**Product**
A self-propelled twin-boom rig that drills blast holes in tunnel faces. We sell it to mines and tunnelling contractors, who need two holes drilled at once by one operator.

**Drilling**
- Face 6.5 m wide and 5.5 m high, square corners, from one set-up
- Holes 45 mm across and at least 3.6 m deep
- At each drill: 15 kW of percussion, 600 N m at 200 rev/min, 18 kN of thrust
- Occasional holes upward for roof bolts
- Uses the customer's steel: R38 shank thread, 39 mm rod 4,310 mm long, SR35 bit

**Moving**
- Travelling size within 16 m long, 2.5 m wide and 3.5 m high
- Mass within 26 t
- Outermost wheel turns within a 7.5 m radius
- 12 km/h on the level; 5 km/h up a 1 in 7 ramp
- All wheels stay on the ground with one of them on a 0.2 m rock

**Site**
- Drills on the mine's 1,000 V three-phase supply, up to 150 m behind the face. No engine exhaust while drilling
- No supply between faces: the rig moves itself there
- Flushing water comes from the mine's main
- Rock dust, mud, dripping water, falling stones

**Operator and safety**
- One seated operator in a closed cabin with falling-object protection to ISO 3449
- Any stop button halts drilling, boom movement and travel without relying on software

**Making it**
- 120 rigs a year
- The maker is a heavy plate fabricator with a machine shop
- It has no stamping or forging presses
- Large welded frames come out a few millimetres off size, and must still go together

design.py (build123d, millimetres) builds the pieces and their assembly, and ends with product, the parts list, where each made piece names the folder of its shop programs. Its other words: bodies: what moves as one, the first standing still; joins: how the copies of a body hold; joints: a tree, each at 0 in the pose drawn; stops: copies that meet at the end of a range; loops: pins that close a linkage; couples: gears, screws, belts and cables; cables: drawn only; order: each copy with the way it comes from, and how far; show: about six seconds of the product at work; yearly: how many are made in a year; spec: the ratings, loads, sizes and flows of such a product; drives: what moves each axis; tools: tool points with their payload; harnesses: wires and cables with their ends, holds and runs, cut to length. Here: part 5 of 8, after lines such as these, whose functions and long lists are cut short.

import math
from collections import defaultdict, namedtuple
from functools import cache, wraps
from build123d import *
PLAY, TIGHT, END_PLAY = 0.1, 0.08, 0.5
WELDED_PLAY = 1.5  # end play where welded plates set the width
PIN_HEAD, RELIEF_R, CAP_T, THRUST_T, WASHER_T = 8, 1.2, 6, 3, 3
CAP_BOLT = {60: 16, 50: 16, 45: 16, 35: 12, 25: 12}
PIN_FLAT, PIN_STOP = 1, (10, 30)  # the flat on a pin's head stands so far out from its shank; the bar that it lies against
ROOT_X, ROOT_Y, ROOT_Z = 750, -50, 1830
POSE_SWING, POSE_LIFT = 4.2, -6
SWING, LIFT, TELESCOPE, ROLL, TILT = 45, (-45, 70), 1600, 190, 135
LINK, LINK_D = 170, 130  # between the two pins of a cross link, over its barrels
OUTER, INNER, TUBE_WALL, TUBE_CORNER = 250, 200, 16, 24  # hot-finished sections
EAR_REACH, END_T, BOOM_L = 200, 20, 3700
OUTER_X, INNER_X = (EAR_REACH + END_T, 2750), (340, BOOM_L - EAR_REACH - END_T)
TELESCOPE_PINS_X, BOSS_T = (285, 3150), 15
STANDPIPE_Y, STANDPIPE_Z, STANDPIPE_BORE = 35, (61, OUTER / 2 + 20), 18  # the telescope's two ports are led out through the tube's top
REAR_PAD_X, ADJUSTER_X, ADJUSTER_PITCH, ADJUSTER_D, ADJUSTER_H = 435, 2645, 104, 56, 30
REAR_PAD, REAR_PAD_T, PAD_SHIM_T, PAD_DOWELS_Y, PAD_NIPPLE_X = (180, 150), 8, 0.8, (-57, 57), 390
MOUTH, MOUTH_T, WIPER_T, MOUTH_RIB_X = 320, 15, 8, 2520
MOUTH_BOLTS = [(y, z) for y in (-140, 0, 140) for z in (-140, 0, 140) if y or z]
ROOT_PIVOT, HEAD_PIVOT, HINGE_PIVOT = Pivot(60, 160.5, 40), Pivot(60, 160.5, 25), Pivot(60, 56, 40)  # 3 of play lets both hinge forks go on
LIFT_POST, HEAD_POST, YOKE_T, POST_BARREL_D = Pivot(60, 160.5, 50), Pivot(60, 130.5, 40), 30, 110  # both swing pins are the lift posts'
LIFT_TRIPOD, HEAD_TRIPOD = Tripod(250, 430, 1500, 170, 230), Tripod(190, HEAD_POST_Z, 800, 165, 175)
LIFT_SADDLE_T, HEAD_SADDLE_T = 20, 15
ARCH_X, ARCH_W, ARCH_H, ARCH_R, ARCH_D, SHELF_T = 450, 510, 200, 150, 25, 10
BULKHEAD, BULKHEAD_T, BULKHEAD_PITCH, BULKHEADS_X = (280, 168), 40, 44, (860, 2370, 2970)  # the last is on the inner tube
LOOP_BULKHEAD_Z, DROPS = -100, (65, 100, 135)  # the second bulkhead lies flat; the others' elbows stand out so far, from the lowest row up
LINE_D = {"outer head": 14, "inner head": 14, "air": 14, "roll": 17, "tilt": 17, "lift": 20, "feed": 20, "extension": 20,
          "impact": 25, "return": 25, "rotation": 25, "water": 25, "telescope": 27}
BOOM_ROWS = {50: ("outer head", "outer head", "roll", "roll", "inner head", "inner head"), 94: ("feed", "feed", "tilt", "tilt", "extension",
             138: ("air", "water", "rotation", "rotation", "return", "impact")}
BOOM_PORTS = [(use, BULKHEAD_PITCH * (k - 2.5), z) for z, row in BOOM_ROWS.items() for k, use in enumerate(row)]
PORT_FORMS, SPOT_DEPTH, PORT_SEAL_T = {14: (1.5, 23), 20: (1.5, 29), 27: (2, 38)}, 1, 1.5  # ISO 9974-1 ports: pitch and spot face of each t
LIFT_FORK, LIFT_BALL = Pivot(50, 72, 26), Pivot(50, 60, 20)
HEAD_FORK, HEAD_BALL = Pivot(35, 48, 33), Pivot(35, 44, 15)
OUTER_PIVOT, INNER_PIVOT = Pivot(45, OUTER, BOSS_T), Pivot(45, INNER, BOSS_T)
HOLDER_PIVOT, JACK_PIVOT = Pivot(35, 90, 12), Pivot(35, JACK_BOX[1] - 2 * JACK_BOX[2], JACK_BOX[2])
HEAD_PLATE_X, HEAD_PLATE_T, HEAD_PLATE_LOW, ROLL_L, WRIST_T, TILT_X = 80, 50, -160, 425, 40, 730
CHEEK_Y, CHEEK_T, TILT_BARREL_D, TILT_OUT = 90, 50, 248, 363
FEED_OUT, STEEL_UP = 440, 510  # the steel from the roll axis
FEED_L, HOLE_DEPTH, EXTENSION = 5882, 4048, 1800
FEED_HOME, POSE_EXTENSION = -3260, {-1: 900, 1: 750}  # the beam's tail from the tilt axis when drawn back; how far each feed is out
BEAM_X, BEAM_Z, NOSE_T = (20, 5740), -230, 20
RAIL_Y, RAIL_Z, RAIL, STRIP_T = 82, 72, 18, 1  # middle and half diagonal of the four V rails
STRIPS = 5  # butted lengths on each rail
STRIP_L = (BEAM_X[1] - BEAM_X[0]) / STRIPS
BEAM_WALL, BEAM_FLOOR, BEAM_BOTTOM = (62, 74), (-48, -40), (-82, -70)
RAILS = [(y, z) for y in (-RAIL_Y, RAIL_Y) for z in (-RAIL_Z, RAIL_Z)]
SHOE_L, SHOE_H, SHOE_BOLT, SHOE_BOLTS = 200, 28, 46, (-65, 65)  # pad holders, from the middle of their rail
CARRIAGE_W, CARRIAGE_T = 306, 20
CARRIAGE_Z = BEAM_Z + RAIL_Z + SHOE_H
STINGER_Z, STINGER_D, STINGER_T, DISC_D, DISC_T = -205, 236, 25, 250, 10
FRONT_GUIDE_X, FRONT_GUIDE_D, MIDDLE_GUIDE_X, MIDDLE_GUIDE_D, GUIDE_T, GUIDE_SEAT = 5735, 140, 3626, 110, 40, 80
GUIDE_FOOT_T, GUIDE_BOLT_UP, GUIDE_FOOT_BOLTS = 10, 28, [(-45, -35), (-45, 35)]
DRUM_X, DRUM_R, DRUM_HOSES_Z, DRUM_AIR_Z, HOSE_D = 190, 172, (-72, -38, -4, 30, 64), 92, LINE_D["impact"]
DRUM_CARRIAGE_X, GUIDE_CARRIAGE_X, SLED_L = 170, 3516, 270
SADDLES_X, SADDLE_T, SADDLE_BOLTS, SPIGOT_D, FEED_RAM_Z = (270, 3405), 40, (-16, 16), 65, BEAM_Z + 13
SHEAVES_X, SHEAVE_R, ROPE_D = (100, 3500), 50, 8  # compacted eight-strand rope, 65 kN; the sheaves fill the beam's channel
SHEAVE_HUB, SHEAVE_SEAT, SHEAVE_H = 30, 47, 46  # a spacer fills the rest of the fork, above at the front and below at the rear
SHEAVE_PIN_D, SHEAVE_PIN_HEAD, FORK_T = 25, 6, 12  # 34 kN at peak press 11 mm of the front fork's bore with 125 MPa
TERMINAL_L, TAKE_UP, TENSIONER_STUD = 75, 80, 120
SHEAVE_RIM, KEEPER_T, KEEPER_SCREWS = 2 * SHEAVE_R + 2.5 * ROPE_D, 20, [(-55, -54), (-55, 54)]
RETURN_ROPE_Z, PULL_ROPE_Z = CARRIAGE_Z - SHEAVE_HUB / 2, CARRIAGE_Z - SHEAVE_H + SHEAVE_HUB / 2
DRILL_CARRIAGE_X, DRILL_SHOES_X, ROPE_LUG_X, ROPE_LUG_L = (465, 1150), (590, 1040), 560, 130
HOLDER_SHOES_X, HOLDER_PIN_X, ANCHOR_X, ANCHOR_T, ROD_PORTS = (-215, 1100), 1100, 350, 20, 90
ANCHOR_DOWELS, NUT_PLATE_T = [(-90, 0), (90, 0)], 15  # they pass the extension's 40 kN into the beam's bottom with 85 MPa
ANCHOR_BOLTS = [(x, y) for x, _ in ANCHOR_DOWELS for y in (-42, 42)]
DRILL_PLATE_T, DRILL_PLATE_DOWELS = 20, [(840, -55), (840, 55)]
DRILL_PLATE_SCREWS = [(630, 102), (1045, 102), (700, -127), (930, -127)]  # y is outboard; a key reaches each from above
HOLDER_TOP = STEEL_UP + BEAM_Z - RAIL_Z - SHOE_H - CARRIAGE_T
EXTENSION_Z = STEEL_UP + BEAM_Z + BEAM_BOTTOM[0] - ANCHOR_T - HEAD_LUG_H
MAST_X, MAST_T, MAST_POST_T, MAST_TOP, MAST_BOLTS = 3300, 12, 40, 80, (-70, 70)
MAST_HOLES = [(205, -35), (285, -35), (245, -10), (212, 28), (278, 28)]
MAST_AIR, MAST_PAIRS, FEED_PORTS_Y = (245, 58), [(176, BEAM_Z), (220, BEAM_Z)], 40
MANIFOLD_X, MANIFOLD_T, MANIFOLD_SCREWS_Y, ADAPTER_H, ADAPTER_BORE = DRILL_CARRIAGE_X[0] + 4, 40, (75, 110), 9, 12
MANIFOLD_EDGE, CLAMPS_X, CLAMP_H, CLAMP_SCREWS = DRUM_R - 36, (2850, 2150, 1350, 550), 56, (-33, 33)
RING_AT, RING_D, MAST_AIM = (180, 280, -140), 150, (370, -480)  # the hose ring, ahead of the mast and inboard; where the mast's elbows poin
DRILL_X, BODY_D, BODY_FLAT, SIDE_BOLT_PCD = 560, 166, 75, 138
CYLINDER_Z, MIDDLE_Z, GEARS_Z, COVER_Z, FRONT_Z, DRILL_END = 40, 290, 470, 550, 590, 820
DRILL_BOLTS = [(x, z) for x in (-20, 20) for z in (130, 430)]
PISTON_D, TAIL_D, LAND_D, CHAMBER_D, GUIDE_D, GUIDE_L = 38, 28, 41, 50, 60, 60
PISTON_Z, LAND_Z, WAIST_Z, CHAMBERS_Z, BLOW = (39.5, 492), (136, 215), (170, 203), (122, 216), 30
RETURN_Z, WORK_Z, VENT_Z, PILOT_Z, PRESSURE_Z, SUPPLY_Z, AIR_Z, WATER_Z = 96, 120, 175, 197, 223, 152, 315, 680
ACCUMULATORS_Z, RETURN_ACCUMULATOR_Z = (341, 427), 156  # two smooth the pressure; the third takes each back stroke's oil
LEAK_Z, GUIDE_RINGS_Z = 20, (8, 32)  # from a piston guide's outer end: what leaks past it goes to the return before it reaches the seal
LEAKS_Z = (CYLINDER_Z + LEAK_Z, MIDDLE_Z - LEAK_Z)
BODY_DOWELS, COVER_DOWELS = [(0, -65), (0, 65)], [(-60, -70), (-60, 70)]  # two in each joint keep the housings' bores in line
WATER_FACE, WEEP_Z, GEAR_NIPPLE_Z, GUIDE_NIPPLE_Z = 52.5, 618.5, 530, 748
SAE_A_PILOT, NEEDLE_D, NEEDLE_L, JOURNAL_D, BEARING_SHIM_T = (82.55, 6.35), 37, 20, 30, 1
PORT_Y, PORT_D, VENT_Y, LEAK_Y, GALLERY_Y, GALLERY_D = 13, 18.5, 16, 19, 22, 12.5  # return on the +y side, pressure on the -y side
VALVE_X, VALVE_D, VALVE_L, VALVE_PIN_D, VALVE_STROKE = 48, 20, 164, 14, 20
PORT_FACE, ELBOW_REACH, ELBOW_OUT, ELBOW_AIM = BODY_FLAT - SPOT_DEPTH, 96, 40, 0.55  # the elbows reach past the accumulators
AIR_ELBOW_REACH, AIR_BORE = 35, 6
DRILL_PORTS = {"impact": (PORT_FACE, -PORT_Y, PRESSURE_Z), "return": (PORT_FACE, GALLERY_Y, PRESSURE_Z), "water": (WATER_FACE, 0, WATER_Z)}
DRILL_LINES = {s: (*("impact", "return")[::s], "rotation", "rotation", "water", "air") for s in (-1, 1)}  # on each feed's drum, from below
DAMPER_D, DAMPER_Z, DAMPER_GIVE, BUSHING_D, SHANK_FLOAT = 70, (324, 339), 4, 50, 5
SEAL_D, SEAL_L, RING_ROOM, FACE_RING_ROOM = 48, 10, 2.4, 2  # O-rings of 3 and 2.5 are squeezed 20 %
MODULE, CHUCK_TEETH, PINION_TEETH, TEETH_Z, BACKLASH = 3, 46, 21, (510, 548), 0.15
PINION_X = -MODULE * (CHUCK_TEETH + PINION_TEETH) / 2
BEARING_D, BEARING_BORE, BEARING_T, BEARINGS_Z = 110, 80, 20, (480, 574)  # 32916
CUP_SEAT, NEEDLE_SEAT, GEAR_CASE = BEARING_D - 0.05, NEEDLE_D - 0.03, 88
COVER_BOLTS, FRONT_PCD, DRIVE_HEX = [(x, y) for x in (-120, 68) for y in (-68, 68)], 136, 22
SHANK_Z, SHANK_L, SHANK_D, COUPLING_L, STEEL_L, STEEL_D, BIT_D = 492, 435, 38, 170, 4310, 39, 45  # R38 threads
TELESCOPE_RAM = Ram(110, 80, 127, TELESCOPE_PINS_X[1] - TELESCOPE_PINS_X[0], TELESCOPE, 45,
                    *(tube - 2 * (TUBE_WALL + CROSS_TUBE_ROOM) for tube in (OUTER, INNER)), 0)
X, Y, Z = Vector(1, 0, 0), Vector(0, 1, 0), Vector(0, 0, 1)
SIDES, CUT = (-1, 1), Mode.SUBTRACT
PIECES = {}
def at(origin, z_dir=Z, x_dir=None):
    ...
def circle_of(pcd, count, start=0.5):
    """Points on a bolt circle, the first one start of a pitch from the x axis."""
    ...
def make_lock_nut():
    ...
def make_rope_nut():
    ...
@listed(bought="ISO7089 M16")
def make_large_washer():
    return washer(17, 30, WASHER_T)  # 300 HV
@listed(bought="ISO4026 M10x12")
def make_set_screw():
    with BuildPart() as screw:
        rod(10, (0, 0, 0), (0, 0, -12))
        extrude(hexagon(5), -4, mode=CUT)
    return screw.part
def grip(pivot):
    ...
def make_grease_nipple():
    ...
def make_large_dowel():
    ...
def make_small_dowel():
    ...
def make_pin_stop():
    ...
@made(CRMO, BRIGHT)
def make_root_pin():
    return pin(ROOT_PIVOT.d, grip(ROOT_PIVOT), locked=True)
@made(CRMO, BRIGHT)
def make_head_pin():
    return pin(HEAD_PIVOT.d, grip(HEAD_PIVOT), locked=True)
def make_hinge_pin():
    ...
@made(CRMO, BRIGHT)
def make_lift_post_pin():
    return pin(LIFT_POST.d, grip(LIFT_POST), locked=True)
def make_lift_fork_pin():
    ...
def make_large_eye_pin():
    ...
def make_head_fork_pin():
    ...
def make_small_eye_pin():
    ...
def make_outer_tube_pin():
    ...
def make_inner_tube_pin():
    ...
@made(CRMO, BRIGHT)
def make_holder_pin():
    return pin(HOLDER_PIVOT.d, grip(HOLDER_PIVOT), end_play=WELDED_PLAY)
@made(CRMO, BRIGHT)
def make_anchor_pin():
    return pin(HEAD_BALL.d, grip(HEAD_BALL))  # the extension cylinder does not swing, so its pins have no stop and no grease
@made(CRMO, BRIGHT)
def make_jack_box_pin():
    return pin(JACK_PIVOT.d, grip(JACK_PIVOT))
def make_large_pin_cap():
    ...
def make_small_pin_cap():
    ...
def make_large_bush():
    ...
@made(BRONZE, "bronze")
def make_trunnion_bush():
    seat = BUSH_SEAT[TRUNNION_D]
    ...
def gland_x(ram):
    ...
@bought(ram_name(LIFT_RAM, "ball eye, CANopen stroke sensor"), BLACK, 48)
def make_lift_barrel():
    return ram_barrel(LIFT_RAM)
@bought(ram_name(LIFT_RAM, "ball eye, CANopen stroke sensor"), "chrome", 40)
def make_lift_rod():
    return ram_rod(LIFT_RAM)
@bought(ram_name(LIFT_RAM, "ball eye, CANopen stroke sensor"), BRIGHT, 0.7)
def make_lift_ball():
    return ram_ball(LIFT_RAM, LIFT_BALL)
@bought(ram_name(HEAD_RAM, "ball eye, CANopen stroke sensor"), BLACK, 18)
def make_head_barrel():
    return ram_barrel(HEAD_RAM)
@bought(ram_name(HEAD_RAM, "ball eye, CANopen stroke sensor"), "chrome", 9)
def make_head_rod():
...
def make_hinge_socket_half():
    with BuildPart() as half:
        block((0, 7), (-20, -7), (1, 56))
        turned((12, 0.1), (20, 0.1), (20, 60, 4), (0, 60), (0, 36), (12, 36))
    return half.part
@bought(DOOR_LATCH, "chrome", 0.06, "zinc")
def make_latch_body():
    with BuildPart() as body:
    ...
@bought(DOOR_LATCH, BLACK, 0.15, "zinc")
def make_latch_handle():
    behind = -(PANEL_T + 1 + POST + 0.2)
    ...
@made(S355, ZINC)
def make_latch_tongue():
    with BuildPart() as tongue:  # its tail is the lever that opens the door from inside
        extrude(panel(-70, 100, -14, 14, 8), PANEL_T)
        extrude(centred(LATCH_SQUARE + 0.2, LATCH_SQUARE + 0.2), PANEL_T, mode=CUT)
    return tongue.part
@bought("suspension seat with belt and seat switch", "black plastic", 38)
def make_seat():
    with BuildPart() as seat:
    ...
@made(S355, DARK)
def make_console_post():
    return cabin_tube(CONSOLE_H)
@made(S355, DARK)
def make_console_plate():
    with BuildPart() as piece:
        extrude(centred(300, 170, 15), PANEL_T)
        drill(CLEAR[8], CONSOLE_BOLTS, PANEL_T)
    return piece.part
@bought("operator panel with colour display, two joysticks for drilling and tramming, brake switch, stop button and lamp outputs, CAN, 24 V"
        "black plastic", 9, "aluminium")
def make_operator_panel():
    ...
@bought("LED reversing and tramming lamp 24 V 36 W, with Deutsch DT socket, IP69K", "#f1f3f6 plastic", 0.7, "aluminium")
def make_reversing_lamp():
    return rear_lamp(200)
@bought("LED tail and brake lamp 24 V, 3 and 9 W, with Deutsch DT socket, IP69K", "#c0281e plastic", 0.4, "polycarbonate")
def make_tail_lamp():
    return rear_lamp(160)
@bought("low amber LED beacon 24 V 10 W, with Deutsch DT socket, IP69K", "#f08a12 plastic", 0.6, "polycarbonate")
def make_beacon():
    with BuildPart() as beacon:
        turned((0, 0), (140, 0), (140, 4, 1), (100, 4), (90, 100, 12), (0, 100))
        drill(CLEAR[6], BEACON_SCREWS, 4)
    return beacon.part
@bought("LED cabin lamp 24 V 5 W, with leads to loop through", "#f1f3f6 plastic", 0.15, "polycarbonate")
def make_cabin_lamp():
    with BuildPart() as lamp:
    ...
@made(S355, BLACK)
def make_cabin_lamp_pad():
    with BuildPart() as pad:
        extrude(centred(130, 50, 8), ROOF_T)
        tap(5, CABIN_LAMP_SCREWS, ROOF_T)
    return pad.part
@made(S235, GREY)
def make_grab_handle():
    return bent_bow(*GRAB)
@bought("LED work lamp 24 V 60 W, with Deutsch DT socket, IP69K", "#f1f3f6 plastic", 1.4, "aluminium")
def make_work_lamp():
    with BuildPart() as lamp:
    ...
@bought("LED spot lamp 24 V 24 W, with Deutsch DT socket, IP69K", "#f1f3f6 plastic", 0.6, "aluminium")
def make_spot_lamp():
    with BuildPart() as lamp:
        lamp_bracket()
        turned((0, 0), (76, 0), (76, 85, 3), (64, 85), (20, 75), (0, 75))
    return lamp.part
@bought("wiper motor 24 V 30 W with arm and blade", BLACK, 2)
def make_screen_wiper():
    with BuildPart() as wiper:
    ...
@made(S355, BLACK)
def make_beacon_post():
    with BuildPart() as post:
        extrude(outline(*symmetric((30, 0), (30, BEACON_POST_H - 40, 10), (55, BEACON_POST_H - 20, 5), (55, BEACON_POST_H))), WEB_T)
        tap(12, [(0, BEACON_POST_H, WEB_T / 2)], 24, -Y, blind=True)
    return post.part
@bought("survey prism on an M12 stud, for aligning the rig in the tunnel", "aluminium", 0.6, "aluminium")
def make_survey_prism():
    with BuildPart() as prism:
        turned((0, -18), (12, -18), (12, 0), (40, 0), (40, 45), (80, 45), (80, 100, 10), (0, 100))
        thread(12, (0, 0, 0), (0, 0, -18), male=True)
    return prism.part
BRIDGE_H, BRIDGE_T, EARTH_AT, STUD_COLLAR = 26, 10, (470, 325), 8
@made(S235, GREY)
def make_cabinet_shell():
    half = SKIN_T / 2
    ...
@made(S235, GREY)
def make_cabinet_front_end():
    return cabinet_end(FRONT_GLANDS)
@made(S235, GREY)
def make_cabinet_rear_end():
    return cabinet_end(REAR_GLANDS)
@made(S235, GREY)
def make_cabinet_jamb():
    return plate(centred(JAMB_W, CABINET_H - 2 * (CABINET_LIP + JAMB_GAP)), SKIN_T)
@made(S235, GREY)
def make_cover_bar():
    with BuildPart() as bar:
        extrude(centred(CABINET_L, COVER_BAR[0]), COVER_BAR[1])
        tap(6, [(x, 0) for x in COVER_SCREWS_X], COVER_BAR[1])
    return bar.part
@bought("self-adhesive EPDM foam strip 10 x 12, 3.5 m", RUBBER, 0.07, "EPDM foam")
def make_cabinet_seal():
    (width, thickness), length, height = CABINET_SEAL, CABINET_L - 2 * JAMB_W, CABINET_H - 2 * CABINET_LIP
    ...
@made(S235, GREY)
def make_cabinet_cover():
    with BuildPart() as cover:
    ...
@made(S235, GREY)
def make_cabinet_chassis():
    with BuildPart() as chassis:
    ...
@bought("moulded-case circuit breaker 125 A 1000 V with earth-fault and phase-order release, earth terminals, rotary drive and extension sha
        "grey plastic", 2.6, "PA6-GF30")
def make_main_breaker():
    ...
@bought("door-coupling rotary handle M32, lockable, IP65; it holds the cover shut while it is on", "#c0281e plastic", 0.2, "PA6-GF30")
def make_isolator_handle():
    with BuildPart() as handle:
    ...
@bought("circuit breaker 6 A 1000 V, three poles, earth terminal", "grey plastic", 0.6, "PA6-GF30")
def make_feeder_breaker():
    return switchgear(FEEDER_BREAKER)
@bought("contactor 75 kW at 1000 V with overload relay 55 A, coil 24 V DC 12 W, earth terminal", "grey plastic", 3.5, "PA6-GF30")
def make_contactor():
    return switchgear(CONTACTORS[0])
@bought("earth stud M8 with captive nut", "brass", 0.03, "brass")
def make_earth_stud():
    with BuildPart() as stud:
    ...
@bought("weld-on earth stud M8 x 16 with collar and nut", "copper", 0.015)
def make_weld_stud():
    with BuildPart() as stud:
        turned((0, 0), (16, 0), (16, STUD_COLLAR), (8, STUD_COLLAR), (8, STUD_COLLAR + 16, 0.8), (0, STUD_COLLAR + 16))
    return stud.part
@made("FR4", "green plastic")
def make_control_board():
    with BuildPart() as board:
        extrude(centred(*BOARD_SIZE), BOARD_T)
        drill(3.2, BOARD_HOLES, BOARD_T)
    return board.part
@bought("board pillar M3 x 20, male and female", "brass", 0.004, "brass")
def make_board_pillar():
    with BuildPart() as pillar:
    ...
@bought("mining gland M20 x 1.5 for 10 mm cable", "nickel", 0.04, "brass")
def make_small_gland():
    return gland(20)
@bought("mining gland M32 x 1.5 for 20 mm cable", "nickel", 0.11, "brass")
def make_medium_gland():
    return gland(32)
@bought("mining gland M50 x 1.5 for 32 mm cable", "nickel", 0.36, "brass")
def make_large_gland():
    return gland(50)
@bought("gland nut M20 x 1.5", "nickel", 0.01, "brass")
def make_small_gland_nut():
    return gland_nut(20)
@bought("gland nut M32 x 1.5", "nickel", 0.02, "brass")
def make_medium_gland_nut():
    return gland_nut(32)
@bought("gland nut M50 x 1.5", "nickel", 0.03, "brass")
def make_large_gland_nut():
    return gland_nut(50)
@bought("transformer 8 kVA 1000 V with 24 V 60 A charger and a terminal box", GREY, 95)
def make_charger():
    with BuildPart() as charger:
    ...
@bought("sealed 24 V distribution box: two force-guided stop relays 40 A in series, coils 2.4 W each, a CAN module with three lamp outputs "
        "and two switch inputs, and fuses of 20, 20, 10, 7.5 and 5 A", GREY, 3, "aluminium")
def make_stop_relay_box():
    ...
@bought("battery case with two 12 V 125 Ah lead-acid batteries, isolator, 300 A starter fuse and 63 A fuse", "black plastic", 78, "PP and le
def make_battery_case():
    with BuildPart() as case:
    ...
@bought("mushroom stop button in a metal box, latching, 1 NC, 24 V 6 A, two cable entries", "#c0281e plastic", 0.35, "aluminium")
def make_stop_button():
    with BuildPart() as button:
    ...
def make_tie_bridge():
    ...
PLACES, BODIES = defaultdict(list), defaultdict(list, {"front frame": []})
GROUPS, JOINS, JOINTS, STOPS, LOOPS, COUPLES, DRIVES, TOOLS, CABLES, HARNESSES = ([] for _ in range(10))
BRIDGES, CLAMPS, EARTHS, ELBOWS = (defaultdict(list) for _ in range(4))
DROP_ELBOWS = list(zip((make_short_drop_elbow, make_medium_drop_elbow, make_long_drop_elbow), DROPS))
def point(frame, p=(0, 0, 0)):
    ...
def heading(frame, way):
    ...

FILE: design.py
class Bench:
    """A sub-assembly. Its copies are placed in its frame, belong to its body, and go together in the order of the calls."""

    def __init__(self, name, body, frame=Location()):
        self.name, self.body, self.frame, self.steps = name, body, frame, []

    def on(self, body, frame=None):
        """The same sub-assembly, going on with another body or frame."""
        other = Bench(self.name, body, frame or self.frame)
        other.steps = self.steps
        return other

    def copy(self, piece, place, body=None, **joins):
        PLACES[piece].append(self.frame * place)
        name = f"{piece}-{len(PLACES[piece])}"
        BODIES[body or self.body].append(name)
        for kind, others in joins.items():
            JOINS.extend([name, other, kind] for other in ([others] if isinstance(others, str) else others))
        return name

    def step(self, names, way):
        """way: the move from the place outward, or a list of such moves."""
        step = {"put": names}
        if isinstance(way, list):
            step["path"] = [heading(self.frame, move) for move in way]
        elif way is not None:
            step.update({"from": heading(self.frame, way.normalized()), "travel": way.length})
        self.steps.append(step)
        return names

    def put(self, maker, place=Location(), way=None, body=None, **joins):
        return self.step([self.copy(maker.piece, place, body, **joins)], way)[0]

    def unit(self, place, way, *parts):
        """The parts of a bought unit, each with its body."""
        return self.step([self.copy(maker.piece, place, body) for maker, body in parts], way)

    def take(self, other, way=None):
        GROUPS.append({"group": other.name, "steps": other.steps})
        self.step(["@" + other.name], way)

    def bolts(self, d, length, points, out, kind="Bolt", then=()):
        """Bolts with their heads on the points; then: the further moves of their way in."""
        piece = f"{kind} M{d}x{length}"
        PIECES[piece] = {"bought": f"{'ISO4017' if kind == 'Bolt' else 'ISO4762'} M{d}x{length}"}
        return self.step([self.copy(piece, at(p, out)) for p in points], [out * (length + 2), *then] if then else out * (length + 2))

    def screws(self, d, length, points, out):
        return self.bolts(d, length, points, out, "Screw")

    def dowels(self, maker, points, out, seat):
        self.step([self.copy(maker.piece, at(p, out), press=seat) for p in points], out * 25)

    def washers(self, maker, points, out):
        self.step([self.copy(maker.piece, at(p, out)) for p in points], out * 20)

    def sealed(self, maker, seat, out, pointing=None):
        """A stud screwed into a port, on its bonded seal. Gives the copy and its place."""
        self.put(make_bonded_seal, at(seat, out), out * 20)
        place = at(Vector(seat) + out * PORT_SEAL_T, out, pointing)
        return self.put(maker, place, out * 30), self.frame * place

    def elbow(self, name, maker, reach, mouth, out, aim, way=None):
        """An elbow in a port, for one of the hoses of that name."""
        self.put(maker, at(Vector(mouth) - out * SPOT_DEPTH, out, aim), way or out * 20)
        place = PLACES[maker.piece][-1]
        ELBOWS[name].append((self.body, point(place, (ELBOW_OUT, 0, reach)), heading(place, X)))

    def drop_elbows(self, name, s, root, out, lean, way=None):
        """Elbows that point down from one face of a hanging bulkhead, in the order of BOOM_PORTS."""
        for _, y, z in reversed(BOOM_PORTS):
            self.elbow(name, *DROP_ELBOWS[sorted(BOOM_ROWS, reverse=True).index(z)], Vector(root) - Vector(0, s * y, z), out, Vector(0, -s * lean, -1), way)
        ELBOWS[name].reverse()

    def nipple(self, p, out):
        self.put(make_grease_nipple, at(p, out), out * 8)

    def pin_stop(self, d, mouth, out, pointing, base):
        """The bar behind the mouth of a pin's bore that keeps the pin from turning."""
        self.put(make_pin_stop, at(Vector(mouth) - pointing * (d / 2 + PIN_FLAT + END_PLAY + PIN_STOP[0] / 2), out, pointing), out * 20, weld=base)

    def lugs(self, maker, pivot, middle, axis, pointing, base, stop=True):
        """A fork, with the pin's stop on the lug toward axis."""
        for s in SIDES:
            cheek = self.put(maker, at(Vector(middle) + axis * (s * pivot.gap / 2), axis * s, pointing), pointing * 60, weld=base)
        if stop:
            self.pin_stop(pivot.d, Vector(middle) + axis * (grip(pivot) / 2), axis, pointing, cheek)

    def bridges(self, name, base, points, up, along):
        """Tie bridges for the cable of that name."""
        for p in points:
            copy = self.put(make_tie_bridge, at(p, along.cross(up), along) * Pos(0, 0, -BRIDGE_T / 2), up * 30, weld=base)
            BRIDGES[name].append((copy, point(self.frame, Vector(p) + up * BRIDGE_H), heading(self.frame, up), heading(self.frame, along)))

    def bushes(self, maker, pivot, middle, axis, seat):
        half = (pivot.gap - WELDED_PLAY) / 2 - THRUST_T
        for s in SIDES:
            self.put(maker, at(Vector(middle) + axis * (s * half), -axis * s), axis * (s * 60), press=seat)

    def pin(self, maker, pivot, middle, axis, pointing=None, end_play=END_PLAY):
        """A pin with its head toward axis, its cap and its bolt; pointing: the way from its stop."""
        cap = {16: make_large_pin_cap, 12: make_small_pin_cap}[CAP_BOLT[pivot.d]]
        end = Vector(middle) - axis * (grip(pivot) / 2 + end_play)
        self.put(maker, at(Vector(middle) + axis * (grip(pivot) / 2), -axis, pointing), axis * (grip(pivot) + 5))
        self.put(cap, at(end, -axis), -axis * 20)
        self.bolts(CAP_BOLT[pivot.d], 25, [end - axis * CAP_T], -axis)
        if maker in (make_hinge_pin, make_lift_fork_pin, make_large_eye_pin, make_head_fork_pin, make_small_eye_pin):
            self.nipple(Vector(middle) + axis * (grip(pivot) / 2 + PIN_HEAD), axis)


def joint(name, kind, on, moves, frame, axis, span=None, **more):
    JOINTS.append({"name": name, "type": kind, "on": on, "moves": moves, "at": point(frame), "axis": heading(frame, axis),
                   **({"range": list(span)} if span else {}), **more})


def drive(name, by, rated, peak, speed, brake=True, **more):
    # brake: the axles' spring brakes, and elsewhere the valve that shuts the oil in
    DRIVES.append({"joint": name, "by": list(by[:2]), "rated": rated, "peak": peak, "speed": speed, "brake": brake, **more})


def ram_slide(name, on, moves, frame, axis, span, pair, rated, peak, speed):
    """A slide that a cylinder drives directly; its piston stops it at both ends."""
    joint(name, "slide", on, moves, frame, axis, span)
    STOPS.extend({"joint": name, "at": end, "between": list(pair)} for end in span)
    drive(name, pair, rated, peak, speed)


def hang_ram(bench, name, makers, base, tip, axis, on, to, way):
    """A cylinder that swings on its base pin and closes a loop at its rod's eye."""
    along = (tip - base).normalized()
    lie = at(base, along.cross(axis), along)
    pair = [bench.copy(makers[0].piece, lie, f"{name} barrel"), bench.copy(makers[1].piece, at(tip, along.cross(axis), along), f"{name} rod")]
    bench.step(pair + [bench.copy(ball.piece, place, to) for ball, place in makers[2:]], way)
    joint(f"{name} eye", "hinge", on, f"{name} barrel", bench.frame * lie, Y)
    joint(f"{name} stroke", "slide", f"{name} barrel", f"{name} rod", bench.frame * lie, X)
    LOOPS.append({"between": [f"{name} rod", to], "at": point(bench.frame, tip), "axis": heading(bench.frame, axis),
                  **({"type": "ball"} if makers[2:] else {})})
    return pair


def bushed_cross_link(name, frame):
    link = Bench(name, name, frame)
    casting = link.put(make_cross_link)
    link.bushes(make_large_bush, ROOT_PIVOT, (0, 0, 0), Z, casting)
    link.bushes(make_large_bush, ROOT_PIVOT, (LINK, 0, 0), Y, casting)
    for mouth, out in LINK_NIPPLES:
        link.nipple(mouth, out)
    return link


def fit_tripod(base, boom, name, sizes, pivots, link_maker, ram_makers, pin_makers):
    """Two cylinders from fork links on a plate (base) to ball eyes under a tube (boom, with its origin on the lift axis)."""
    pairs = []
    for s, letter in zip(SIDES, "AB"):
        leg, foot, eye = f"{name} {letter}", Vector(0, s * sizes.base_y, -sizes.base_z), Vector(sizes.reach, s * sizes.ball_y, -sizes.ball_z)
        toward = point(base.frame.inverse() * boom.frame, eye) - foot
        frame = base.frame * at(foot, Z, Vector(toward.X, toward.Y))
        link = Bench(f"{leg} link", f"{leg} link", frame)
        casting = link.put(link_maker)
        link.pin_stop(pivots[1].d, (LINK, s * grip(pivots[1]) / 2, 0), Y * s, X, casting)
        link.bushes(make_large_bush, pivots[0], (0, 0, 0), Z, casting)
        link.nipple(Y * (POST_BARREL_D / 2), Y)
        base.take(link, X * 130)
        base.pin(pin_makers[0], pivots[0], foot + Z * (LIFT_POST.cheek - pivots[0].cheek), -Z, X)
        joint(f"{leg} post", "hinge", base.body, link.body, frame, Z)
        fork, ball = base.on(link.body, frame), frame.inverse() * boom.frame * Pos(eye)
        down = Y.cross(point(ball) - X * LINK).normalized()
        pairs.append(hang_ram(fork, leg, [*ram_makers[:2], (ram_makers[2], ball)], X * LINK, point(ball), Y, link.body, boom.body, down * 200))
        fork.pin(pin_makers[1], pivots[1], X * LINK, Y * s, X)
        boom.pin(pin_makers[2], pivots[2], eye, Y * s, -Z)
    return pairs


def fit_drill(side, s, frame):
    """The rock drill, built from the gear housing both ways."""
    body, turning, steel, shaft, hammer, spool = (f"{side} {part}" for part in ("drill", "chuck", "steel", "pinion", "piston", "plunger"))
    rig = Bench(f"{side} rock drill", body, frame)
    pinion_at = Pos(PINION_X, 0, 0) * Rot(0, 0, 180)
    housing = rig.put(make_gear_housing)
    rig.put(make_needle_bearing, at((PINION_X, 0, GEAR_FLOOR_Z - 1), -Z), Z * 80, press=housing)
    rig.dowels(make_small_dowel, [(x, y, COVER_Z) for x, y in COVER_DOWELS], Z, housing)
    rig.nipple((GEAR_CASE, 0, GEAR_NIPPLE_Z), X)
    # Taper bearings come apart: each ring is pressed home by itself, so no force passes the rollers
    rig.put(make_bearing_cup, at((0, 0, BEARINGS_Z[0]), Z), Z * 90, press=housing)
    chuck = Bench(turning, turning, frame)
    gear = chuck.put(make_chuck_gear)
    for z, way in zip(BEARINGS_Z, (Z, -Z)):
        chuck.put(make_bearing_cone, at((0, 0, z), way), -way * 40, press=gear)
    rig.take(chuck, Z * 90)
    pinion = rig.put(make_pinion, pinion_at, Z * 90, shaft)
    lid = Bench(f"{side} gear cover", body, frame)
    cover = lid.put(make_gear_cover, at((0, 0, FRONT_Z), -Z, X))
    lid.put(make_needle_bearing, at((PINION_X, 0, COVER_Z + 1)), -Z * 40, press=cover)
    lid.put(make_chuck_seal, Pos(0, 0, BEARINGS_Z[1] + BEARING_SHIM_T), -Z * 40, press=cover)
    lid.put(make_bearing_shim, Pos(0, 0, BEARINGS_Z[1]), -Z * 40)
    lid.put(make_bearing_cup, at((0, 0, BEARINGS_Z[1]), -Z), -Z * 40, press=cover)
    rig.take(lid, Z * 50)
    rig.screws(12, 60, [(x, y, FRONT_Z) for x, y in COVER_BOLTS], Z)
    rig.put(make_chuck_driver, way=Z * 90, body=turning)
    shank = rig.put(make_shank_adapter, Pos(0, 0, SHANK_Z), Z * 120, steel)

    water = Bench(f"{side} flushing head", body, frame)
    water.put(make_flushing_head)
    for z, way in zip(FLUSHING_Z, (Z, -Z)):
        water.put(make_cup_seal, at((0, 0, z), way), -way * 20)
    for z in WATER_RINGS_Z:
        water.put(make_damper_o_ring, Pos(0, 0, z), Z * 100)
    front = Bench(f"{side} front head", body, frame)
    front.put(make_shank_guide, way=-Z * 240, press=front.put(make_front_head))
    front.take(water, -Z * 150)
    stop_ring = front.put(make_stop_ring, way=-Z * 40)
    front.nipple((55, 0, GUIDE_NIPPLE_Z), X)
    rig.dowels(make_small_dowel, [(x, y, FRONT_Z) for x, y in BODY_DOWELS], Z, cover)
    rig.take(front, Z * 350)
    rig.screws(12, 60, [(x, y, FRONT_Z + 25) for x, y in circle_of(FRONT_PCD, 4)], Z)

    damper = Bench(f"{side} damper", f"{side} damper", frame)
    bushing = rig.put(make_chuck_bushing, way=-Z * 30, body=damper.body)
    buffer = damper.put(make_damper_piston)
    for maker, z in zip((make_guide_o_ring, make_damper_o_ring), DAMPER_RINGS_Z):
        damper.put(maker, Pos(0, 0, z), -Z * 70)
    middle = Bench(f"{side} intermediate part", body, frame)
    spacer = middle.put(make_intermediate_part)
    middle.take(damper, Z * 150)
    middle.put(make_gallery_plug, at((0, -s * PORT_FACE, AIR_Z), -Y * s), Y * (-s * 20))
    middle.put(make_gallery_o_ring, Pos(VALVE_X, -GALLERY_Y, MIDDLE_Z + FACE_RING_ROOM / 2), -Z * 20)
    rig.dowels(make_small_dowel, [(x, y, GEARS_Z) for x, y in BODY_DOWELS], -Z, housing)
    rig.take(middle, -Z * 30)
    impact, guides = Bench(f"{side} impact unit", body, frame), []
    cylinder = impact.put(make_drill_cylinder)
    for maker, y, z in ((make_port_plug, 0, WORK_Z), (make_pilot_plug, 0, PILOT_Z), (make_pilot_plug, VENT_Y, VENT_Z), *((make_pilot_plug, LEAK_Y, z) for z in LEAKS_Z)):
        impact.put(maker, at((BODY_FLAT, y, z), X), X * 20)
    for y, z in ((-PORT_Y, SUPPLY_Z), (PORT_Y, RETURN_Z)):
        impact.put(make_port_plug, at((PORT_FACE, y, z), X), X * 20)
    for z, out in ((CYLINDER_Z, -Z), (MIDDLE_Z, Z)):
        impact.put(make_gallery_plug, at((VALVE_X, GALLERY_Y, z), out), out * 20)
    piston = impact.put(make_impact_piston, way=-Z * 460, body=hammer)
    for maker, seal, z, way in ((make_rear_piston_guide, make_tail_seal, CYLINDER_Z, Z), (make_front_piston_guide, make_cup_seal, MIDDLE_Z, -Z)):
        sealed = Bench(f"{side} {maker.piece.lower()}", body, frame * at((0, 0, z), way))
        guides.append(sealed.put(maker, press=cylinder))
        sealed.put(seal, way=-Z * 20)
        for height in GUIDE_RINGS_Z:
            sealed.put(make_guide_o_ring, Pos(0, 0, height), Z * GUIDE_L)
        impact.take(sealed, -way * 270)
    plunger = impact.put(make_valve_plunger, Pos(VALVE_X, 0, 0), -Z * 180, spool)
    valve_pin = impact.put(make_valve_pin, Pos(VALVE_X, 0, CYLINDER_Z), -Z * 40)
    impact.put(make_valve_o_ring, Pos(VALVE_X, 0, CYLINDER_Z - FACE_RING_ROOM / 2), -Z * 20)
    rig.dowels(make_small_dowel, [(x, y, MIDDLE_Z) for x, y in BODY_DOWELS], -Z, spacer)
    rig.take(impact, -Z * 220)
    rig.dowels(make_small_dowel, [(x, y, CYLINDER_Z) for x, y in BODY_DOWELS], -Z, cylinder)
    rig.put(make_back_head, way=-Z * 30)
    rig.step([rig.copy(make_side_bolt.piece, at((x, y, GEARS_Z + 20 - SIDE_BOLT_L), -Z)) for x, y in circle_of(SIDE_BOLT_PCD, 4)], -Z * SIDE_BOLT_L)
    rig.step([rig.copy(make_lock_nut.piece, at((x, y, 0), -Z)) for x, y in circle_of(SIDE_BOLT_PCD, 4)], -Z * 30)
    rig.put(make_drive_shaft, pinion_at * Pos(0, 0, DRIVE_SHAFT_Z[0]), -Z * 600, shaft)
    motor = rig.unit(Pos(PINION_X, 0, 0), -Z * 60, (make_rotation_motor, body), (make_rotation_rotor, shaft))
    rig.screws(12, 40, [(PINION_X, s * 53, -15) for s in SIDES], -Z)
    for y, z in ((GALLERY_Y, RETURN_ACCUMULATOR_Z), *((-PORT_Y, z) for z in ACCUMULATORS_Z)):
        rig.sealed(make_accumulator, (PORT_FACE, y, z), X)

    joint(f"{side} rotation", "hinge", body, turning, frame, Z)
    joint(f"{side} rotation motor", "hinge", body, shaft, frame * pinion_at, Z)
    COUPLES.append({"follows": f"{side} rotation motor", "drive": f"{side} rotation", "ratio": -CHUCK_TEETH / PINION_TEETH, "between": [pinion, gear]})
    drive(f"{side} rotation", motor, 700, 1000, 1440, brake=False)
    back = CYLINDER_Z + GUIDE_L - LAND_Z[0]
    joint(f"{side} impact", "slide", body, hammer, frame, Z, (back, 0), holds_by="load")  # the oil moves piston, damper and plunger
    joint(f"{side} recoil", "slide", body, damper.body, frame * Pos(0, 0, DAMPER_Z[1]), Z, (-DAMPER_GIVE, 0), holds_by="load")
    joint(f"{side} valve", "slide", body, spool, frame * Pos(VALVE_X, 0, WORK_Z), Z, (-VALVE_STROKE, 0), holds_by="load")
    joint(f"{side} shank float", "slide", turning, steel, frame * Pos(0, 0, SHANK_Z), Z, (0, SHANK_FLOAT), holds_by="load")
    for name, place, pair in (("impact", back, [piston, guides[0]]), ("impact", 0, [piston, shank]), ("valve", -VALVE_STROKE, [plunger, valve_pin]),
                              ("valve", 0, [plunger, cylinder]), ("shank float", 0, [shank, bushing]), ("shank float", SHANK_FLOAT, [shank, stop_ring]),
                              ("recoil", -DAMPER_GIVE, [buffer, spacer]), ("recoil", 0, [buffer, housing])):
        STOPS.append({"joint": f"{side} {name}", "at": place, "between": pair})
    return rig


def fit_shoes(bench, middles, rail_z, up, then=()):
    """Pad holders with their pads, set on both rails from the side and bolted to the plate that lies on them."""
    for x in middles:
        for s in SIDES:
            place = at((x, s * RAIL_Y, rail_z), (Y * s).cross(up), Y * s)
            shoe = Bench(f"shoe {len(PLACES[make_pad_holder.piece]) + 1}", bench.body, bench.frame * place)
            shoe.put(make_pad_holder)
            shoe.put(make_slide_pad, way=-X * 60)
            bench.take(shoe, Y * (s * 80))
            bench.bolts(10, 50, [Vector(x + dx, s * (RAIL_Y + SHOE_BOLT), rail_z) + up * (SHOE_H + CARRIAGE_T) for dx in SHOE_BOLTS], up, then=then)


def weld_cheeks(bench, foot, x, d, foot_z):
    for s in SIDES:
        bench.put(make_guide_cheek, at((x, s * d / 2, foot_z + GUIDE_FOOT_T), Y * s, -X * s), Z * 60, weld=foot)


def fit_guide(bench, maker, x, d, foot_z):
    ring = bench.put(maker, at((x - GUIDE_T / 2, 0, 0), X, Z), Z * 80)
    liner = bench.put(make_guide_bush, at((x + GUIDE_T / 2, 0, 0), -X), X * 50, press=ring)
    bench.put(make_guide_circlip, at((x - GUIDE_T / 2 - 0.15, 0, 0), -X, -Z), -X * 20, snap=liner)
    for s in SIDES:
        bench.bolts(12, 30, [(x, s * (d / 2 + GUIDE_FOOT_T), foot_z + GUIDE_FOOT_T + GUIDE_BOLT_UP)], Y * s)


def fit_tensioner(bench, face, way):
    """A rope's stud through an end plate: the outer nut draws the rope tight, the inner one locks it."""
    stud = Bench(f"{bench.name} tensioner", bench.body, bench.frame * at(face, way, Y))
    stud.put(make_rope_tensioner, Pos(0, 0, TAKE_UP))
    stud.put(make_rope_nut, way=-Z * 60)
    bench.take(stud, way * 50)
    bench.put(make_rope_nut, at(Vector(face) - way * NOSE_T, -way, Z), -way * 25)


def mount_drill(cradle, side, s):
    """The rock drill on its plate, set on the finished feed from above, and its hoses from the manifold."""
    top, frame, face = CARRIAGE_Z + CARRIAGE_T, cradle.frame, MANIFOLD_X + MANIFOLD_T - SPOT_DEPTH
    unit = Bench(f"{side} drill unit", cradle.body, frame)
    unit.take(fit_drill(side, s, frame * at((DRILL_X, 0, 0), X, Y * s)))
    unit.put(make_drill_bed, at((DRILL_X, 0, (top + DRILL_PLATE_T - BODY_FLAT) / 2), X, Y), -Z * 30)
    unit.put(make_drill_plate, at((0, 0, top + DRILL_PLATE_T * (s < 0)), Z * s, X), -Z * 30)
    unit.screws(16, 60, [(DRILL_X + z, x, top) for x, z in DRILL_BOLTS], -Z)
    manifold = cradle.put(make_hose_manifold, at((MANIFOLD_X + MANIFOLD_T * (s < 0), 0, 0), X * s, Y * s), Y * (s * 120))
    cradle.bolts(10, 50, [(MANIFOLD_X + MANIFOLD_T / 2, s * y, top + 30) for y in MANIFOLD_SCREWS_Y], Z)
    for z in DRUM_HOSES_Z[2:4]:
        cradle.put(make_port_plug, at((face, s * DRUM_R, z), X), X * 14)
    cradle.take(unit, Z * 300)
    cradle.screws(12, 40, [(x, s * y, top + DRILL_PLATE_T) for x, y in DRILL_PLATE_SCREWS], Z)

    # Each elbow is aimed so that its hose makes one easy bend between its two ferrules: 280 mm of radius or more
    for use, (x, y, z) in DRILL_PORTS.items():
        start, seat = Vector(face, s * DRUM_R, DRUM_HOSES_Z[DRILL_LINES[s].index(use)]), Vector(DRILL_X + z, s * x, s * y)
        aim = Vector(ELBOW_AIM * (start.X - seat.X), 0, start.Z - seat.Z)
        a = rim(*cradle.sealed(make_hose_adapter, start, X), Z * ADAPTER_H, Z, ADAPTER_BORE)
        b = rim(*cradle.sealed(make_hose_elbow, seat, Y * s, aim), (ELBOW_OUT, 0, ELBOW_REACH), X, ADAPTER_BORE)
        if use != "water":
            b.update(on=f"Drill cylinder-{(3 + s) // 2}", drawn=b["on"])
        cable(f"{side} {use} hose", f"@{side} boom", HOSE, HOSE_D, None, a, b)
    start, seat = Vector(face, s * DRUM_R, DRUM_AIR_Z), Vector(DRILL_X + AIR_Z, 0, PORT_FACE)
    place = at(seat, Z, Vector(ELBOW_AIM * (start.X - seat.X), start.Y))
    cable(f"{side} oil mist hose", f"@{side} boom", HOSE, LINE_D["air"], None, rim(manifold, frame, start, X, LINE_D["air"]),
          rim(cradle.put(make_air_elbow, place, Z * 30), frame * place, (ELBOW_OUT, 0, AIR_ELBOW_REACH), X, AIR_BORE))


def fit_feed(side, s, frame):
    """The beam with its cylinder, ropes, carriages, drill, guides and stinger."""
    beam_body, barrel_body, drill_body = f"{side} beam", f"{side} feed barrel", f"{side} drill"
    top = CARRIAGE_Z + CARRIAGE_T
    feed = Bench(f"{side} feed", beam_body, frame)
    feed.put(make_feed_beam, at((BEAM_X[0], 0, BEAM_Z), X, Y))
    for y, z in RAILS:
        for k in range(STRIPS):
            feed.put(make_rail_strip, at((BEAM_X[0] + k * STRIP_L, y, BEAM_Z + z), X, Y * y) * Rot(0, 0, -45), X * (FEED_L - k * STRIP_L))
    anchor, under = Bench(f"{side} anchor", beam_body, frame), BEAM_Z + BEAM_BOTTOM[0] - ANCHOR_T
    base = anchor.put(make_anchor_plate, Pos(ANCHOR_X, 0, under))
    anchor.lugs(make_small_eye_lug, HEAD_BALL, (ANCHOR_X, 0, EXTENSION_Z - STEEL_UP), Y * s, -Z, base, stop=False)
    anchor.dowels(make_large_dowel, [(ANCHOR_X + x, y, under + ANCHOR_T) for x, y in ANCHOR_DOWELS], Z, base)
    feed.put(make_anchor_nut_plate, Pos(ANCHOR_X, 0, BEAM_Z + BEAM_BOTTOM[1]), -X * 500)
    feed.take(anchor, -Z * 40)
    feed.bolts(12, 50, [(ANCHOR_X + x, y, under) for x, y in ANCHOR_BOLTS], -Z)

    ram = Bench(f"{side} feed cylinder", barrel_body, frame)
    pair = ram.unit(Pos(0, 0, FEED_RAM_Z), None, (make_feed_barrel, barrel_body), (make_feed_rod, beam_body))
    sleds = (("rear", -X, DRUM_CARRIAGE_X, make_drum_carriage, make_rear_sheave_fork), ("front", X, GUIDE_CARRIAGE_X, make_guide_carriage, make_front_sheave_fork))
    for (which, way, middle, maker, fork), saddle, sheave in zip(sleds, SADDLES_X, SHEAVES_X):
        low, wheel = CARRIAGE_Z - SHEAVE_H, f"{side} {which} sheave"
        car = Bench(f"{side} {which} sled", barrel_body, frame)
        seat = car.put(make_barrel_saddle, at(Vector(saddle, 0, FEED_RAM_Z) + way * (SADDLE_T / 2), -way, -Z), press=pair[0])
        car.put(fork, at((sheave, 0, low), -Z, way), way * 30, weld=seat)
        car.put(maker, Pos(0, 0, CARRIAGE_Z), Z * 40)
        car.screws(12, 40, [(saddle, y, top) for y in SADDLE_BOLTS], Z)
        lie = at((sheave, 0, low)) if which == "front" else at((sheave, 0, CARRIAGE_Z), -Z)
        pulley = Bench(wheel, wheel, frame * lie * Pos(0, 0, SHEAVE_HUB / 2))
        disc = pulley.put(make_rope_sheave)
        JOINS.append([pulley.unit(Location(), Z * 40, (make_sheave_outer_ring, wheel), (make_sheave_inner_ring, barrel_body))[0], disc, "press"])
        car.take(pulley, Y * 220)
        car.put(make_sheave_spacer, lie, Y * 220)
        car.put(make_sheave_pin, Pos(sheave, 0, low - FORK_T), -Z * 90)
        car.put(make_small_pin_cap, Pos(sheave, 0, top), Z * 20)
        car.bolts(12, 25, [(sheave, 0, top + CAP_T)], Z)
        joint(wheel, "hinge", barrel_body, wheel, frame * Pos(sheave, 0, low), Z)
        fit_shoes(car, [middle], BEAM_Z + RAIL_Z, Z)
        if which == "rear":
            car.put(make_rope_keeper, Pos(sheave, 0, CARRIAGE_Z - KEEPER_T), -X * 60)
            car.screws(6, 30, [(sheave + x, y, top) for x, y in KEEPER_SCREWS], Z)
            car.put(make_hose_drum, Pos(DRUM_X, 0, 0), Z * 40, f"{side} drum")
            car.put(make_drum_pin, at((DRUM_X, 0, DRUM_Z[1] + END_PLAY), -Z), Z * 210)
            car.bolts(16, 40, [(DRUM_X, 0, CARRIAGE_Z)], -Z, then=[-Z * 60])
        ram.take(car, way * 300)
    ram.put(make_rod_port_block, at((BEAM_X[0], 0, FEED_RAM_Z), X, Y), -X * 50, beam_body)
    joint(f"{side} drum", "hinge", barrel_body, f"{side} drum", frame * Pos(DRUM_X, 0, 0), Z)

    cradle = Bench(f"{side} drill carriage", drill_body, frame)
    table = cradle.put(make_drill_carriage, Pos(0, 0, CARRIAGE_Z))
    cradle.put(make_rope_lug, at((ROPE_LUG_X, SHEAVE_R + 10, 0), -Y, X), -Z * 30)
    cradle.screws(12, 40, [(ROPE_LUG_X + x, SHEAVE_R, top) for x in ROPE_LUG_BOLTS], Z)
    for way, z in ((X, PULL_ROPE_Z), (-X, RETURN_ROPE_Z)):
        cradle.put(make_rope_terminal, at(Vector(ROPE_LUG_X, SHEAVE_R, z) + way * (ROPE_LUG_L / 2), way, Y), way * 20)
    fit_shoes(cradle, DRILL_SHOES_X, BEAM_Z + RAIL_Z, Z)
    cradle.dowels(make_large_dowel, [(x, y, top) for x, y in DRILL_PLATE_DOWELS], Z, table)
    ram.take(cradle, Z * 260)
    feed.take(ram, -X * 3700)  # the three carriages are run onto the rails from the tail

    tail = Bench(f"{side} tail", beam_body, frame)
    tail.put(make_tail_plate, at((0, 0, 0), X, Y))
    fit_tensioner(tail, (BEAM_X[0], -SHEAVE_R, PULL_ROPE_Z), X)
    feed.take(tail, -X * 180)
    feed.bolts(12, 50, [(0, y, BEAM_Z + z) for y, z in RAILS], -X)
    feed.bolts(20, 70, [(0, 0, FEED_RAM_Z)], -X)

    stand = Bench(f"{side} middle guide foot", barrel_body, frame)
    weld_cheeks(stand, stand.put(make_middle_guide_foot, Pos(MIDDLE_GUIDE_X, 0, top)), MIDDLE_GUIDE_X, MIDDLE_GUIDE_D, top)
    feed.take(stand, Z * 60)
    feed.on(barrel_body).bolts(12, 30, [(MIDDLE_GUIDE_X + x, y, top + GUIDE_FOOT_T) for x, y in GUIDE_FOOT_BOLTS], Z)
    fit_guide(feed.on(barrel_body), make_middle_guide, MIDDLE_GUIDE_X, MIDDLE_GUIDE_D, top)

    nose = Bench(f"{side} nose", beam_body, frame)
    face = nose.put(make_nose_plate, at((BEAM_X[1], 0, 0), X, Y))
    neck = nose.put(make_stinger_neck, at((BEAM_X[1] + NOSE_T, 0, STINGER_Z), X), X * 30, weld=face)
    foot = nose.put(make_front_guide_foot, Pos(FRONT_GUIDE_X, 0, FRONT_FOOT_Z), Z * 30, weld=face)
    weld_cheeks(nose, foot, FRONT_GUIDE_X, FRONT_GUIDE_D, FRONT_FOOT_Z)
    disc = nose.put(make_stinger_disc, at((FEED_L - STINGER_T - DISC_T, 0, STINGER_Z), X), X * 30, weld=neck)
    stinger = nose.put(make_stinger_pad, at((FEED_L - STINGER_T, 0, STINGER_Z), X), X * 30, glue=disc)
    fit_tensioner(nose, (BEAM_X[1], -SHEAVE_R, RETURN_ROPE_Z), -X)
    feed.take(nose, X * 180)
    feed.bolts(12, 50, [(BEAM_X[1] + NOSE_T, y, BEAM_Z + z) for y, z in RAILS], X)
    fit_guide(feed, make_front_guide, FRONT_GUIDE_X, FRONT_GUIDE_D, FRONT_FOOT_Z)

    mount_drill(feed.on(drill_body), side, s)
    string, shank_end = feed.on(f"{side} steel"), DRILL_X + SHANK_Z + SHANK_L
    string.put(make_coupling_sleeve, at((shank_end - COUPLING_L / 2, 0, 0), X), X * 100)
    string.put(make_drill_steel, at((shank_end, 0, 0), X), X * (STEEL_L + 100))
    string.put(make_drill_bit, at((shank_end + STEEL_L, 0, 0), X), X * 140)
    TOOLS.append({"on": stinger, "at": point(frame, (FEED_L, 0, 0)), "payload_kg": 50})

    mast = Bench(f"{side} hose mast", beam_body, frame)
    inboard = -Y * s
    pad = mast.put(make_mast_foot, at(Vector(MAST_X, 0, BEAM_Z) + inboard * BEAM_WALL[1], inboard, X))
    post = mast.put(make_hose_mast, at((MAST_X + s * MAST_POST_T / 2, 0, 0), -X * s, inboard), inboard * 30, weld=pad)
    mast.put(make_mast_hood, at((MAST_X + 25 + s * 45, 0, 0), -X * s, inboard), Z * 120, weld=post)
    ring_at = Vector(MAST_X + MAST_POST_T / 2, 0, RING_AT[2]) + inboard * RING_AT[1]
    stay = mast.put(make_ring_stay, at(ring_at, X, Y), X * 30, weld=post)
    mast.put(make_hose_ring, Pos(ring_at + X * MAST_T), X * 30, weld=stay)
    feed.take(mast, inboard * 100)
    feed.bolts(12, 25, [Vector(MAST_X + x, 0, BEAM_Z) + inboard * (BEAM_WALL[1] + MAST_T) for x in MAST_BOLTS], inboard)
    for x in CLAMPS_X:
        seat = Vector(x, 0, BEAM_Z) + inboard * BEAM_WALL[1]
        clamp = feed.put(make_hose_clamp, at(seat, inboard, X), inboard * 60)
        feed.screws(6, 65, [seat + inboard * CLAMP_H + Z * z for z in CLAMP_SCREWS], inboard)
        CLAMPS[side].append({"by": clamp, "at": point(frame, seat + inboard * (CLAMP_H / 2)), "along": heading(frame, X)})

    # The barrel carries both sheaves, so the ropes move the drill twice as far, with half the force: 20 kN at 130 bar.
    ram_slide(f"{side} feed", beam_body, barrel_body, frame * Pos(SADDLES_X[0], 0, FEED_RAM_Z), X, (0, HOLE_DEPTH / 2), pair[::-1], 40000, 50000, 300)
    joint(f"{side} drill feed", "slide", beam_body, drill_body, frame * Pos(DRILL_X, 0, CARRIAGE_Z), X, (0, HOLE_DEPTH))
    COUPLES.append({"follows": f"{side} drill feed", "drive": f"{side} feed", "ratio": 2, "cable": True})  # one rope for each way
    for start, sheave, way, z in ((BEAM_X[0], SHEAVES_X[1], X, PULL_ROPE_Z), (BEAM_X[1], SHEAVES_X[0], -X, RETURN_ROPE_Z)):
        lay(ROPE_D, "steel", frame, (beam_body, Vector(start, -SHEAVE_R, z) + way * (TERMINAL_L + TAKE_UP), way), (barrel_body, (sheave, -SHEAVE_R, z), way),
            (barrel_body, Vector(sheave, 0, z) + way * SHEAVE_R, Y), (barrel_body, (sheave, SHEAVE_R, z), -way),
            (drill_body, Vector(ROPE_LUG_X, SHEAVE_R, z) + way * (ROPE_LUG_L / 2 + TERMINAL_L), -way))
    return feed

def fit_mast_elbows(feed, side, s):
    front, inboard = X * (MAST_X + MAST_POST_T / 2), -Y * s
    for y, z in MAST_HOLES:
        feed.elbow(f"{side} drill loop", *DROP_ELBOWS[1 + (z > 0)], front + inboard * y + Z * z, X, inboard * (MAST_AIM[0] - y) + Z * (MAST_AIM[1] - z))
    for y, z in MAST_PAIRS:
        for up, kind in zip(SIDES, DROP_ELBOWS):
            feed.elbow(f"{side} feed loop", *kind, front + inboard * y + Z * (z + up * BULKHEAD_PITCH / 2), X, inboard * 0.2 - Z)


def lay(d, finish, frame, *through):
    CABLES.append({"d": d, "finish": finish, "through": [[body, point(frame, p), heading(frame, way)] for body, p, way in through]})


def weld_holder(side, s, frame):
    holder = Bench(f"{side} holder", f"{side} holder", frame)
    half, cheek = HOLDER_PIVOT.gap / 2, HOLDER_PIVOT.cheek
    inner = holder.put(make_holder_side, at((0, -s * (half + cheek / 2) + cheek / 2, 0), -Y, X))
    webs = [holder.put(make_holder_web, at((x, 0, z), X, Y), Y * (s * 30), weld=inner) for x, z in ((-120, -30), (250, -30), (1165, -50))]
    outer = holder.put(make_holder_side, at((0, s * (half + cheek / 2) + cheek / 2, 0), -Y, X), Y * (s * 30), weld=webs)
    decks = [holder.put(make_holder_deck, Pos(x, 0, HOLDER_TOP), Z * 30, weld=[inner, outer]) for x in HOLDER_SHOES_X]
    for y, wall in ((-s, inner), (s, outer)):
        holder.put(make_barrel_steady, at((HOLDER_TAIL - cheek * (y > 0), 0, EXTENSION_Z), X * y, Y * y), -Z * 100, weld=[wall, decks[0]])
    slope = Vector(1, 0, -1).normalized()
    chin = Vector(HOLDER_CHIN[0], 0, HOLDER_CHIN[1]) + slope * (cheek * (s > 0))
    holder.put(make_holder_apron, at(chin, -slope * s, -Y * s), slope * 30, weld=[inner, outer])
    top = holder.put(make_holder_top, Pos(0, 0, HOLDER_TOP), Z * 30, weld=[inner, outer])
    holder.put(make_holder_flange, at((0, s * (TILT_OUT + END_T / 2 - FEED_OUT) + END_T / 2, 0), -Y, X), Y * (-s * 30), weld=[inner, top])
    return holder


def fit_telescope(side, hand, frame):
    """Outer and inner tube with the cylinder inside them; the origin is on the lift axis."""
    outer, inner = Bench(f"{side} telescope", f"{side} boom", frame), Bench(f"{side} inner boom", f"{side} inner boom", frame)
    lie = at((OUTER_X[0], 0, 0), X, Y)
    tube = outer.put(make_outer_tube, lie)
    outer.lugs(make_root_ear, ROOT_PIVOT, (0, 0, 0), -Y * hand, -X, outer.put(make_outer_end_plate, at((EAR_REACH, 0, 0), X, Y), -X * 30, weld=tube))
    adjusters = [(point(lie, p), heading(lie, way)) for p, way in adjuster_places()]
    for mouth, way in adjusters:
        outer.put(make_adjuster_boss, at(mouth, way), way * 40, weld=tube)
    outer.put(make_mouth_flange, at((OUTER_X[1], 0, 0), X, Y), X * 30, weld=tube)
    ribs = [outer.put(make_mouth_rib, at(X * MOUTH_RIB_X, X, up.cross(X)), up * 30, weld=tube) for up in (Y, Z, -Y, -Z)]
    JOINS.extend([a, b, "weld"] for a, b in zip(ribs, ribs[1:] + ribs[:1]))
    saddle = outer.put(make_lift_saddle, Pos(LIFT_TRIPOD.reach, 0, -OUTER / 2 - LIFT_SADDLE_T), -Z * 30, weld=tube)
    shelf = outer.put(make_hose_shelf, Pos(ARCH_X, 0, OUTER / 2), Z * 30, weld=tube)
    outer.put(make_hose_arch, at((ARCH_X, 0, OUTER / 2 + SHELF_T), X, Y), Z * 30, weld=shelf)
    outer.bridges(f"{side} sensor", tube, [(x, -hand * OUTER / 2, 80) for x in (800, 1300, 1800)], -Y * hand, X)
    outer.bridges(f"{side} sensor", tube, [(2100, -hand * OUTER / 2, -75)], -Y * hand, Vector(1, 0, -1).normalized())
    outer.put(make_hose_bulkhead, at((BULKHEADS_X[0], 0, OUTER / 2), X, Y), Z * 30, weld=tube)
    outer.put(make_hose_bulkhead, at((BULKHEADS_X[1], -hand * OUTER / 2, LOOP_BULKHEAD_Z), Z, -X * hand), Y * (-hand * 30), weld=tube)

    slider = inner.put(make_inner_tube, at((INNER_X[0], 0, 0), X, Y))
    inner.lugs(make_head_ear, HEAD_PIVOT, (BOOM_L, 0, 0), -Y * hand, X, inner.put(make_inner_end_plate, at((INNER_X[1], 0, 0), X, Y), X * 30, weld=slider))
    inner.bridges(f"{side} sensor", slider, [(3000, -hand * INNER / 2, -40)], -Y * hand, Vector(1, 0, 1).normalized())
    inner.bridges(f"{side} sensor", slider, [(3370, -hand * INNER / 2, -50)], -Y * hand, Vector(1, 0, -1).normalized())
    inner.put(make_hose_bulkhead, at((BULKHEADS_X[2], 0, -INNER / 2), X, -Y), -Z * 30, weld=slider)
    seat = inner.put(make_head_saddle, Pos(BOOM_L - HEAD_TRIPOD.reach, 0, INNER / 2), Z * 30, weld=slider)
    for s in SIDES:
        for x in (-55, 55):  # under the heel and the toe of the lugs
            outer.put(make_saddle_gusset, at((LIFT_TRIPOD.reach + x - s * 7.5, s * OUTER / 2, -OUTER / 2), X * s, Y * s), Y * (s * 120), weld=[tube, saddle])
            inner.put(make_head_gusset, at((BOOM_L - HEAD_TRIPOD.reach + x + s * 6, s * INNER / 2, INNER / 2), -X * s, Y * s), Y * (s * 120),
                      weld=[slider, seat])
        outer.lugs(make_large_eye_lug, LIFT_BALL, (LIFT_TRIPOD.reach, s * LIFT_TRIPOD.ball_y, -LIFT_TRIPOD.ball_z), Y * s, -Z, saddle)
        outer.put(make_pin_boss, at((TELESCOPE_PINS_X[0], s * OUTER / 2, 0), Y * s), Y * (s * 30), weld=tube)
        inner.lugs(make_small_eye_lug, HEAD_BALL, (BOOM_L - HEAD_TRIPOD.reach, s * HEAD_TRIPOD.ball_y, HEAD_TRIPOD.ball_z), Y * s, Z, seat)
        inner.put(make_pin_boss, at((TELESCOPE_PINS_X[1], s * INNER / 2, 0), Y * s), Y * (s * 30), weld=slider)
    wiper_x = OUTER_X[1] + MOUTH_T
    inner.put(make_wiper_retainer, at((wiper_x + WIPER_T, 0, 0), X, Y), -X * OUTER_X[1], outer.body)
    inner.put(make_boom_wiper, at((wiper_x, 0, 0), X, Y), -X * OUTER_X[1], outer.body)
    for way in (Y, Z, -Y, -Z):
        middle = X * REAR_PAD_X + way * (INNER / 2)
        inner.dowels(make_small_dowel, [middle + X.cross(way) * y - way * 4 for y in PAD_DOWELS_Y], way, slider)
        inner.put(make_pad_shim, at(middle, way, X), way * 30)
        inner.put(make_rear_slide_pad, at(middle + way * PAD_SHIM_T, way, X), way * 30)

    ram = Bench(f"{side} telescope cylinder", outer.body, frame)
    pair = ram.step([ram.copy(make_telescope_barrel.piece, Pos(TELESCOPE_PINS_X[0], 0, 0)),
                     ram.copy(make_telescope_rod.piece, Pos(TELESCOPE_PINS_X[1], 0, 0), inner.body)], None)
    for way in (Y, Z, -Y, -Z):
        ram.put(make_barrel_shoe, at(X * (TELESCOPE_PINS_X[0] + gland_x(TELESCOPE_RAM)), way), way * 20, press=pair[0])
    outer.take(ram, X * OUTER_X[1])
    outer.pin(make_outer_tube_pin, OUTER_PIVOT, X * TELESCOPE_PINS_X[0], Y)
    for s in SIDES:
        outer.put(make_standpipe, Pos(TELESCOPE_PINS_X[0], s * STANDPIPE_Y, STANDPIPE_Z[0]), Z * 100)
    outer.take(inner, X * (TELESCOPE_PINS_X[1] - 200))
    outer.on(inner.body).pin(make_inner_tube_pin, INNER_PIVOT, X * TELESCOPE_PINS_X[1], Y)
    for mouth, way in adjusters:
        outer.put(make_front_slide_pad, at(mouth, way), way * 70)
        outer.put(make_adjuster_plug, at(mouth, way), way * 40)
    outer.nipple((PAD_NIPPLE_X, 0, OUTER / 2), Z)
    for y, z in MOUTH_BOLTS:
        outer.bolts(10, 30, [(wiper_x + 2 * WIPER_T, y, z)], X, then=[Vector(0, y, z) * 1.5])
    ram_slide(f"{side} telescope", outer.body, inner.body, frame * Pos(ADJUSTER_X, 0, 0), X, (0, TELESCOPE), pair, 90000, 105000, 200)
    return outer


def boom_frames(s):
    """Root, root link, boom, head link, head, holder and feed of the boom on side s."""
    root = Pos(s * ROOT_X, ROOT_Y, ROOT_Z) * Rot(0, 0, -90)
    link = root * Rot(0, 0, -s * POSE_SWING)
    boom = link * Pos(LINK, 0, 0) * Rot(0, -POSE_LIFT, 0)
    knuckle = boom * Pos(BOOM_L + LINK, 0, 0)
    head = knuckle * Rot(0, 0, s * POSE_SWING)
    holder = head * Pos(TILT_X, s * FEED_OUT, 0)
    return root, link, boom, knuckle, head, holder, holder * Pos(FEED_HOME + POSE_EXTENSION[s], 0, STEEL_UP)
